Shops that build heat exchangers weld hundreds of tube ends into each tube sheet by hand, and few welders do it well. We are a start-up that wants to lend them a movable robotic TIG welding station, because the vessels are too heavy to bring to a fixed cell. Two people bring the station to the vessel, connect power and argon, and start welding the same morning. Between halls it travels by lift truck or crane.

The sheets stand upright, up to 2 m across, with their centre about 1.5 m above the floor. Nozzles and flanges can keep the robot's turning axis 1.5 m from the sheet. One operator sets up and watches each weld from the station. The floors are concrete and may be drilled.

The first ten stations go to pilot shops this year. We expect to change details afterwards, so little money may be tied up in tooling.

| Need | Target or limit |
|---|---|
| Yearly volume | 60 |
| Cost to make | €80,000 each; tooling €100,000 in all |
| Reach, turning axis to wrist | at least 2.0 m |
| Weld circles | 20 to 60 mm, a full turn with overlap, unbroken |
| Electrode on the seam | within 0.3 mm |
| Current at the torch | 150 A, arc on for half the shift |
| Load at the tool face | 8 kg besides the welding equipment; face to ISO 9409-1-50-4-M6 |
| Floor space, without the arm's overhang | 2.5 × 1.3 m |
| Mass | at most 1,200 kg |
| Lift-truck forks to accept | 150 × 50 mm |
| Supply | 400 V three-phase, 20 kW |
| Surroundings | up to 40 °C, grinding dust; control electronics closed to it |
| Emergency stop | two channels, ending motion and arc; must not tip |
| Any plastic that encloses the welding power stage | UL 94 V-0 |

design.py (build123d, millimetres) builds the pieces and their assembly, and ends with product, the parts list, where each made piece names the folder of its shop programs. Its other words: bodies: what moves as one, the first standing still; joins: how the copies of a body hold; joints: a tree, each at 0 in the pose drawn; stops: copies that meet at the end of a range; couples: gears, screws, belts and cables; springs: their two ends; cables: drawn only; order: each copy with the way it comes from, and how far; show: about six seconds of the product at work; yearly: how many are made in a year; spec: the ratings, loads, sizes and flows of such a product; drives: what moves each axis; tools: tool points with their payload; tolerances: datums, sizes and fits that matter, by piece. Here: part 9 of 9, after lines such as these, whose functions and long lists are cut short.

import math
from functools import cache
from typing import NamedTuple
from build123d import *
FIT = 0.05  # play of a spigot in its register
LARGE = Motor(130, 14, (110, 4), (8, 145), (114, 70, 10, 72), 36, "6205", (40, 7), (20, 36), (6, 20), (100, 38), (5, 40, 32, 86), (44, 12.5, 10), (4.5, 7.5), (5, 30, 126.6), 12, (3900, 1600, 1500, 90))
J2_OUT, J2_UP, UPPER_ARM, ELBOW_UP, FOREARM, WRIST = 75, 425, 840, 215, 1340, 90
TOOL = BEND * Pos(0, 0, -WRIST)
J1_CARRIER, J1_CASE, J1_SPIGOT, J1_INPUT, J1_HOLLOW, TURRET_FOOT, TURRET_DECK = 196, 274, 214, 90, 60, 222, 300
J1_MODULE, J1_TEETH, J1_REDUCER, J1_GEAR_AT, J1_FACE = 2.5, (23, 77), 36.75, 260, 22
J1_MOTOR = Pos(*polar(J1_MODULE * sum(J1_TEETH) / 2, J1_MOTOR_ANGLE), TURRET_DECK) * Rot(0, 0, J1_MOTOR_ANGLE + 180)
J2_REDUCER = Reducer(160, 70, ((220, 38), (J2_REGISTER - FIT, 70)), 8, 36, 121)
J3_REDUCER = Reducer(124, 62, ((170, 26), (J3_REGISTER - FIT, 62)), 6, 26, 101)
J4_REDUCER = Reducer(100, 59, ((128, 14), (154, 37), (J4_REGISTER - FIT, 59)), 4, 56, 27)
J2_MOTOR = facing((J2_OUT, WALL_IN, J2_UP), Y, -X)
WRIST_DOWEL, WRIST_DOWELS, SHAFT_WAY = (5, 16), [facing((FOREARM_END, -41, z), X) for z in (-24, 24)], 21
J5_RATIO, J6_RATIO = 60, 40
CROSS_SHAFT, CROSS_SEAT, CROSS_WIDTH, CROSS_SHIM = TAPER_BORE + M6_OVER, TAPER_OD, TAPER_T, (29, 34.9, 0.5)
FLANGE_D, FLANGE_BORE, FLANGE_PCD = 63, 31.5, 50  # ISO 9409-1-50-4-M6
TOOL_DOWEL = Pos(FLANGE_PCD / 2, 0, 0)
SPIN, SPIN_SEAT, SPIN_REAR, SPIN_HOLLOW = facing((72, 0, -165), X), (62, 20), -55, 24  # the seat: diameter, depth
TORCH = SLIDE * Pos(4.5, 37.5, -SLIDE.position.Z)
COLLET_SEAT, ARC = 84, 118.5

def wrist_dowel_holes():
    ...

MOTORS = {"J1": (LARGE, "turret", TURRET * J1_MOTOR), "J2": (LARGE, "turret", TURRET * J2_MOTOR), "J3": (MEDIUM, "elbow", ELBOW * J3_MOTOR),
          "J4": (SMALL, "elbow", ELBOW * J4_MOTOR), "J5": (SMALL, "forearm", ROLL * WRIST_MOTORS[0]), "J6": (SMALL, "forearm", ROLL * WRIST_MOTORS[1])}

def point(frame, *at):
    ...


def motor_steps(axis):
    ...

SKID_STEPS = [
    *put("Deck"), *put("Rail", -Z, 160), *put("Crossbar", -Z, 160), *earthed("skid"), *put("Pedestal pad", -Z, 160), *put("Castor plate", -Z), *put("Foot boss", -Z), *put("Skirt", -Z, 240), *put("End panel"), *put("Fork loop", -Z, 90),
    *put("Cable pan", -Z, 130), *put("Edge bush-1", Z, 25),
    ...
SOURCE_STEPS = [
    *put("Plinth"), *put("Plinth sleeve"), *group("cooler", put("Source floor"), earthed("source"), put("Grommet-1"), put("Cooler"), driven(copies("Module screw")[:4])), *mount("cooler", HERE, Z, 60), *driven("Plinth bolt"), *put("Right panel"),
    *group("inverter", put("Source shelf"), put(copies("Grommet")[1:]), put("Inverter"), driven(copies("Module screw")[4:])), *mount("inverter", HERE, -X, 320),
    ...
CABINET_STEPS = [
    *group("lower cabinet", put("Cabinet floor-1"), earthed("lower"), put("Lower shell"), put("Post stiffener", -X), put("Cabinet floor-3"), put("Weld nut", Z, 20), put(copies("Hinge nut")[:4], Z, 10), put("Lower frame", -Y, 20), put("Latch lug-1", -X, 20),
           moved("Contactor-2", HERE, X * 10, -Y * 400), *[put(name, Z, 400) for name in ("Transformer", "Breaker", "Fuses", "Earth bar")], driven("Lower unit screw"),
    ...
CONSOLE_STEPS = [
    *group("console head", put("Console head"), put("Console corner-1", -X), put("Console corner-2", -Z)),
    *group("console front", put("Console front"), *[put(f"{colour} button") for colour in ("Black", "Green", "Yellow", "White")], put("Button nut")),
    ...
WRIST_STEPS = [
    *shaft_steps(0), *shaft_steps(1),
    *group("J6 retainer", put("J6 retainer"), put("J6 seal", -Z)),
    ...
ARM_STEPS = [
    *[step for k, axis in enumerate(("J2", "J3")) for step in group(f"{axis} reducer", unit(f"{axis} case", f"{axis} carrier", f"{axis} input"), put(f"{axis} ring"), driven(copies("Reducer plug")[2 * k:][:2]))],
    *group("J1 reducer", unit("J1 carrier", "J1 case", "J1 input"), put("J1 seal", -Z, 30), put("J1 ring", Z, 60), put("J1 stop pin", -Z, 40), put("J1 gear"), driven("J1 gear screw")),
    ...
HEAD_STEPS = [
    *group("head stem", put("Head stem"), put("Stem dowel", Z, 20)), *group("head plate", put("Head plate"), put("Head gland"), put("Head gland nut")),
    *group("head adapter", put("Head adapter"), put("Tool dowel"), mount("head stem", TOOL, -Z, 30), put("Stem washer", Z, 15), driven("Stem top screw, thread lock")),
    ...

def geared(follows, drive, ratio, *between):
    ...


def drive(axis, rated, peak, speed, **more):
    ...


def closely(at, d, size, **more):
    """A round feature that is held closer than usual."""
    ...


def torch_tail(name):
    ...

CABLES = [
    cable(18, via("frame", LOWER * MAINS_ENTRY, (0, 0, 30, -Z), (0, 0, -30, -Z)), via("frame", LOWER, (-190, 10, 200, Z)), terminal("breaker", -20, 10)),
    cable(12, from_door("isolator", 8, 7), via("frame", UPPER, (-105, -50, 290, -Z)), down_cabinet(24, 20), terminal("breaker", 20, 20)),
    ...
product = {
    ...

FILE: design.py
    "couples": [
        geared("J1 input", "J1", J1_REDUCER, "J1 input-1", "J1 carrier-1"), {"follows": "J1 rotor", "drive": "J1 input", "ratio": -J1_TEETH[1] / J1_TEETH[0], "between": ["J1 pinion-1", "J1 gear-1"]},
        geared("J2 rotor", "J2", J2_REDUCER.ratio, "J2 input-1", "J2 carrier-1"), geared("J3 rotor", "J3", -J3_REDUCER.ratio, "J3 input-1", "J3 carrier-1"),
        geared("J4 input", "J4", J4_REDUCER.ratio, "J4 input-1", "J4 carrier-1"), {"follows": "J4 rotor", "drive": "J4 input", "between": ["J4 pinion-1", "J4 gear-1"], "belt": "J4 belt-1"},
        geared("J5 rotor", "J5", J5_RATIO, "J5 pinion-1", "J5 ring gear-1"),
        geared("cross shaft", "J6", -1, "Bevel pinion-1", "Bevel wheel-1"), geared("J6 rotor", "cross shaft", J6_RATIO, "J6 pinion-1", "J6 ring gear-1")],
    "drives": [drive("J1", 980, 2450, 210), drive("J2", 1225, 3060, 210), drive("J3", 480, 1300, 265), drive("J4", 40, 110, 420), drive("J5", 36, 100, 450), drive("J6", 23, 65, 720, **{"with": "J5"}),
               {"joint": "spin", "by": ["Spin drive-1", "Spin output-1"], "rated": 6, "peak": 15, "speed": 36, "brake": True},
               {"joint": "radial slide", "by": ["Radial slide-1", "Radial carriage-1"], "rated": 20, "peak": 40, "speed": 10},
               {"joint": "arc slide", "by": ["Arc slide-1", "Slide carriage-1"], "rated": 20, "peak": 40, "speed": 10}],
    "tools": [{"on": "Tool flange-1", "at": point(TOOL), "payload_kg": 8}],  # on top of the head's own 5.5 kg
    "cables": CABLES,
    "order": SKID_STEPS + SOURCE_STEPS + CABINET_STEPS + CONSOLE_STEPS + [step for axis in MOTORS for step in motor_steps(axis)] + WRIST_STEPS + ARM_STEPS + HEAD_STEPS,
    "show": [{"move": {"J1": 35, "J2": 45, "J3": -15, "J4": 25, "J5": -40, "J6": -30}, "seconds": 1.6}, {"move": {"J2": 52, "J3": -23, "J4": 0, "J5": -38, "J6": 0, "spin": -180, "radial slide": -8}, "seconds": 0.9},
             {"move": {"spin": 180, "arc slide": 2}, "seconds": 2, "steady": True}, {"move": {"J1": 0, "J2": 0, "J3": 0, "J5": 0, "spin": 0, "radial slide": 0, "arc slide": 0}, "seconds": 1.5}],
    "tolerances": {
        "Turret": {"datums": [[0, 130, TURRET_FOOT], [J1_SPIGOT / 2, 0, TURRET_FOOT + 3]], "features": [closely(at * Pos(0, 0, -2), LARGE.spigot[0], "H7") for at in (J1_MOTOR, J2_MOTOR)]},
        "Large motor housing": {"features": [closely(Pos(0, 0, -2), LARGE.spigot[0] - FIT, "h6")]},
        "Large motor shaft": {"features": [closely(Pos(0, 0, -20), LARGE.end[0], [0, 0.015])]},
        "Cross shaft": {"features": [closely(Pos(0, 0, 46), CROSS_SHAFT, [-0.007, 0.004])]},
        "Tool flange": {"features": [closely(Pos(0, 0, 3 - WRIST), FLANGE_BORE, "H7", position=0.02), closely(TOOL_DOWEL * Pos(0, 0, 3 - WRIST), 6, "H7", position=0.02)]},
        "Head adapter": {"features": [closely(Pos(0, 0, 1.5), FLANGE_BORE - FIT, "h7", position=0.02), closely(TOOL_DOWEL * Pos(0, 0, -3), 6, "H7", position=0.02)]},
        "Forearm": {"features": [closely(at * Pos(0, 0, -3), WRIST_DOWEL[0], "H7", position=0.02) for at in WRIST_DOWELS]},
        "Wrist housing": {"features": [closely(wrist_dowel_holes()[0] * Pos(0, 0, -3), WRIST_DOWEL[0], "H7", position=0.02)]},
        # The dowel holes of these pairs are reamed through both on the bench; then they are marked, parted and washed
        "together": [["Pedestal cap", "Base"], ["Tiller base", "Pivot shaft"], ["Face plate", "Tool carrier"]]},
    "spec": {"grams": 1_000_000, "volts": 400, "watts": 20_000,
             "flows": [{"of": "water", "bar": 3, "in": point(torch_tail("water"), 0, 0, 1), "out": point(torch_tail("weld"), 0, 0, 1), "bore": 2.5},
                       {"of": "argon", "bar": 0.5, "in": point(torch_tail("argon"), 0, 0, 1), "out": point(TOOL * SPIN * TORCH, 2.6, 0, COLLET_SEAT + 25), "bore": 1}]},
}
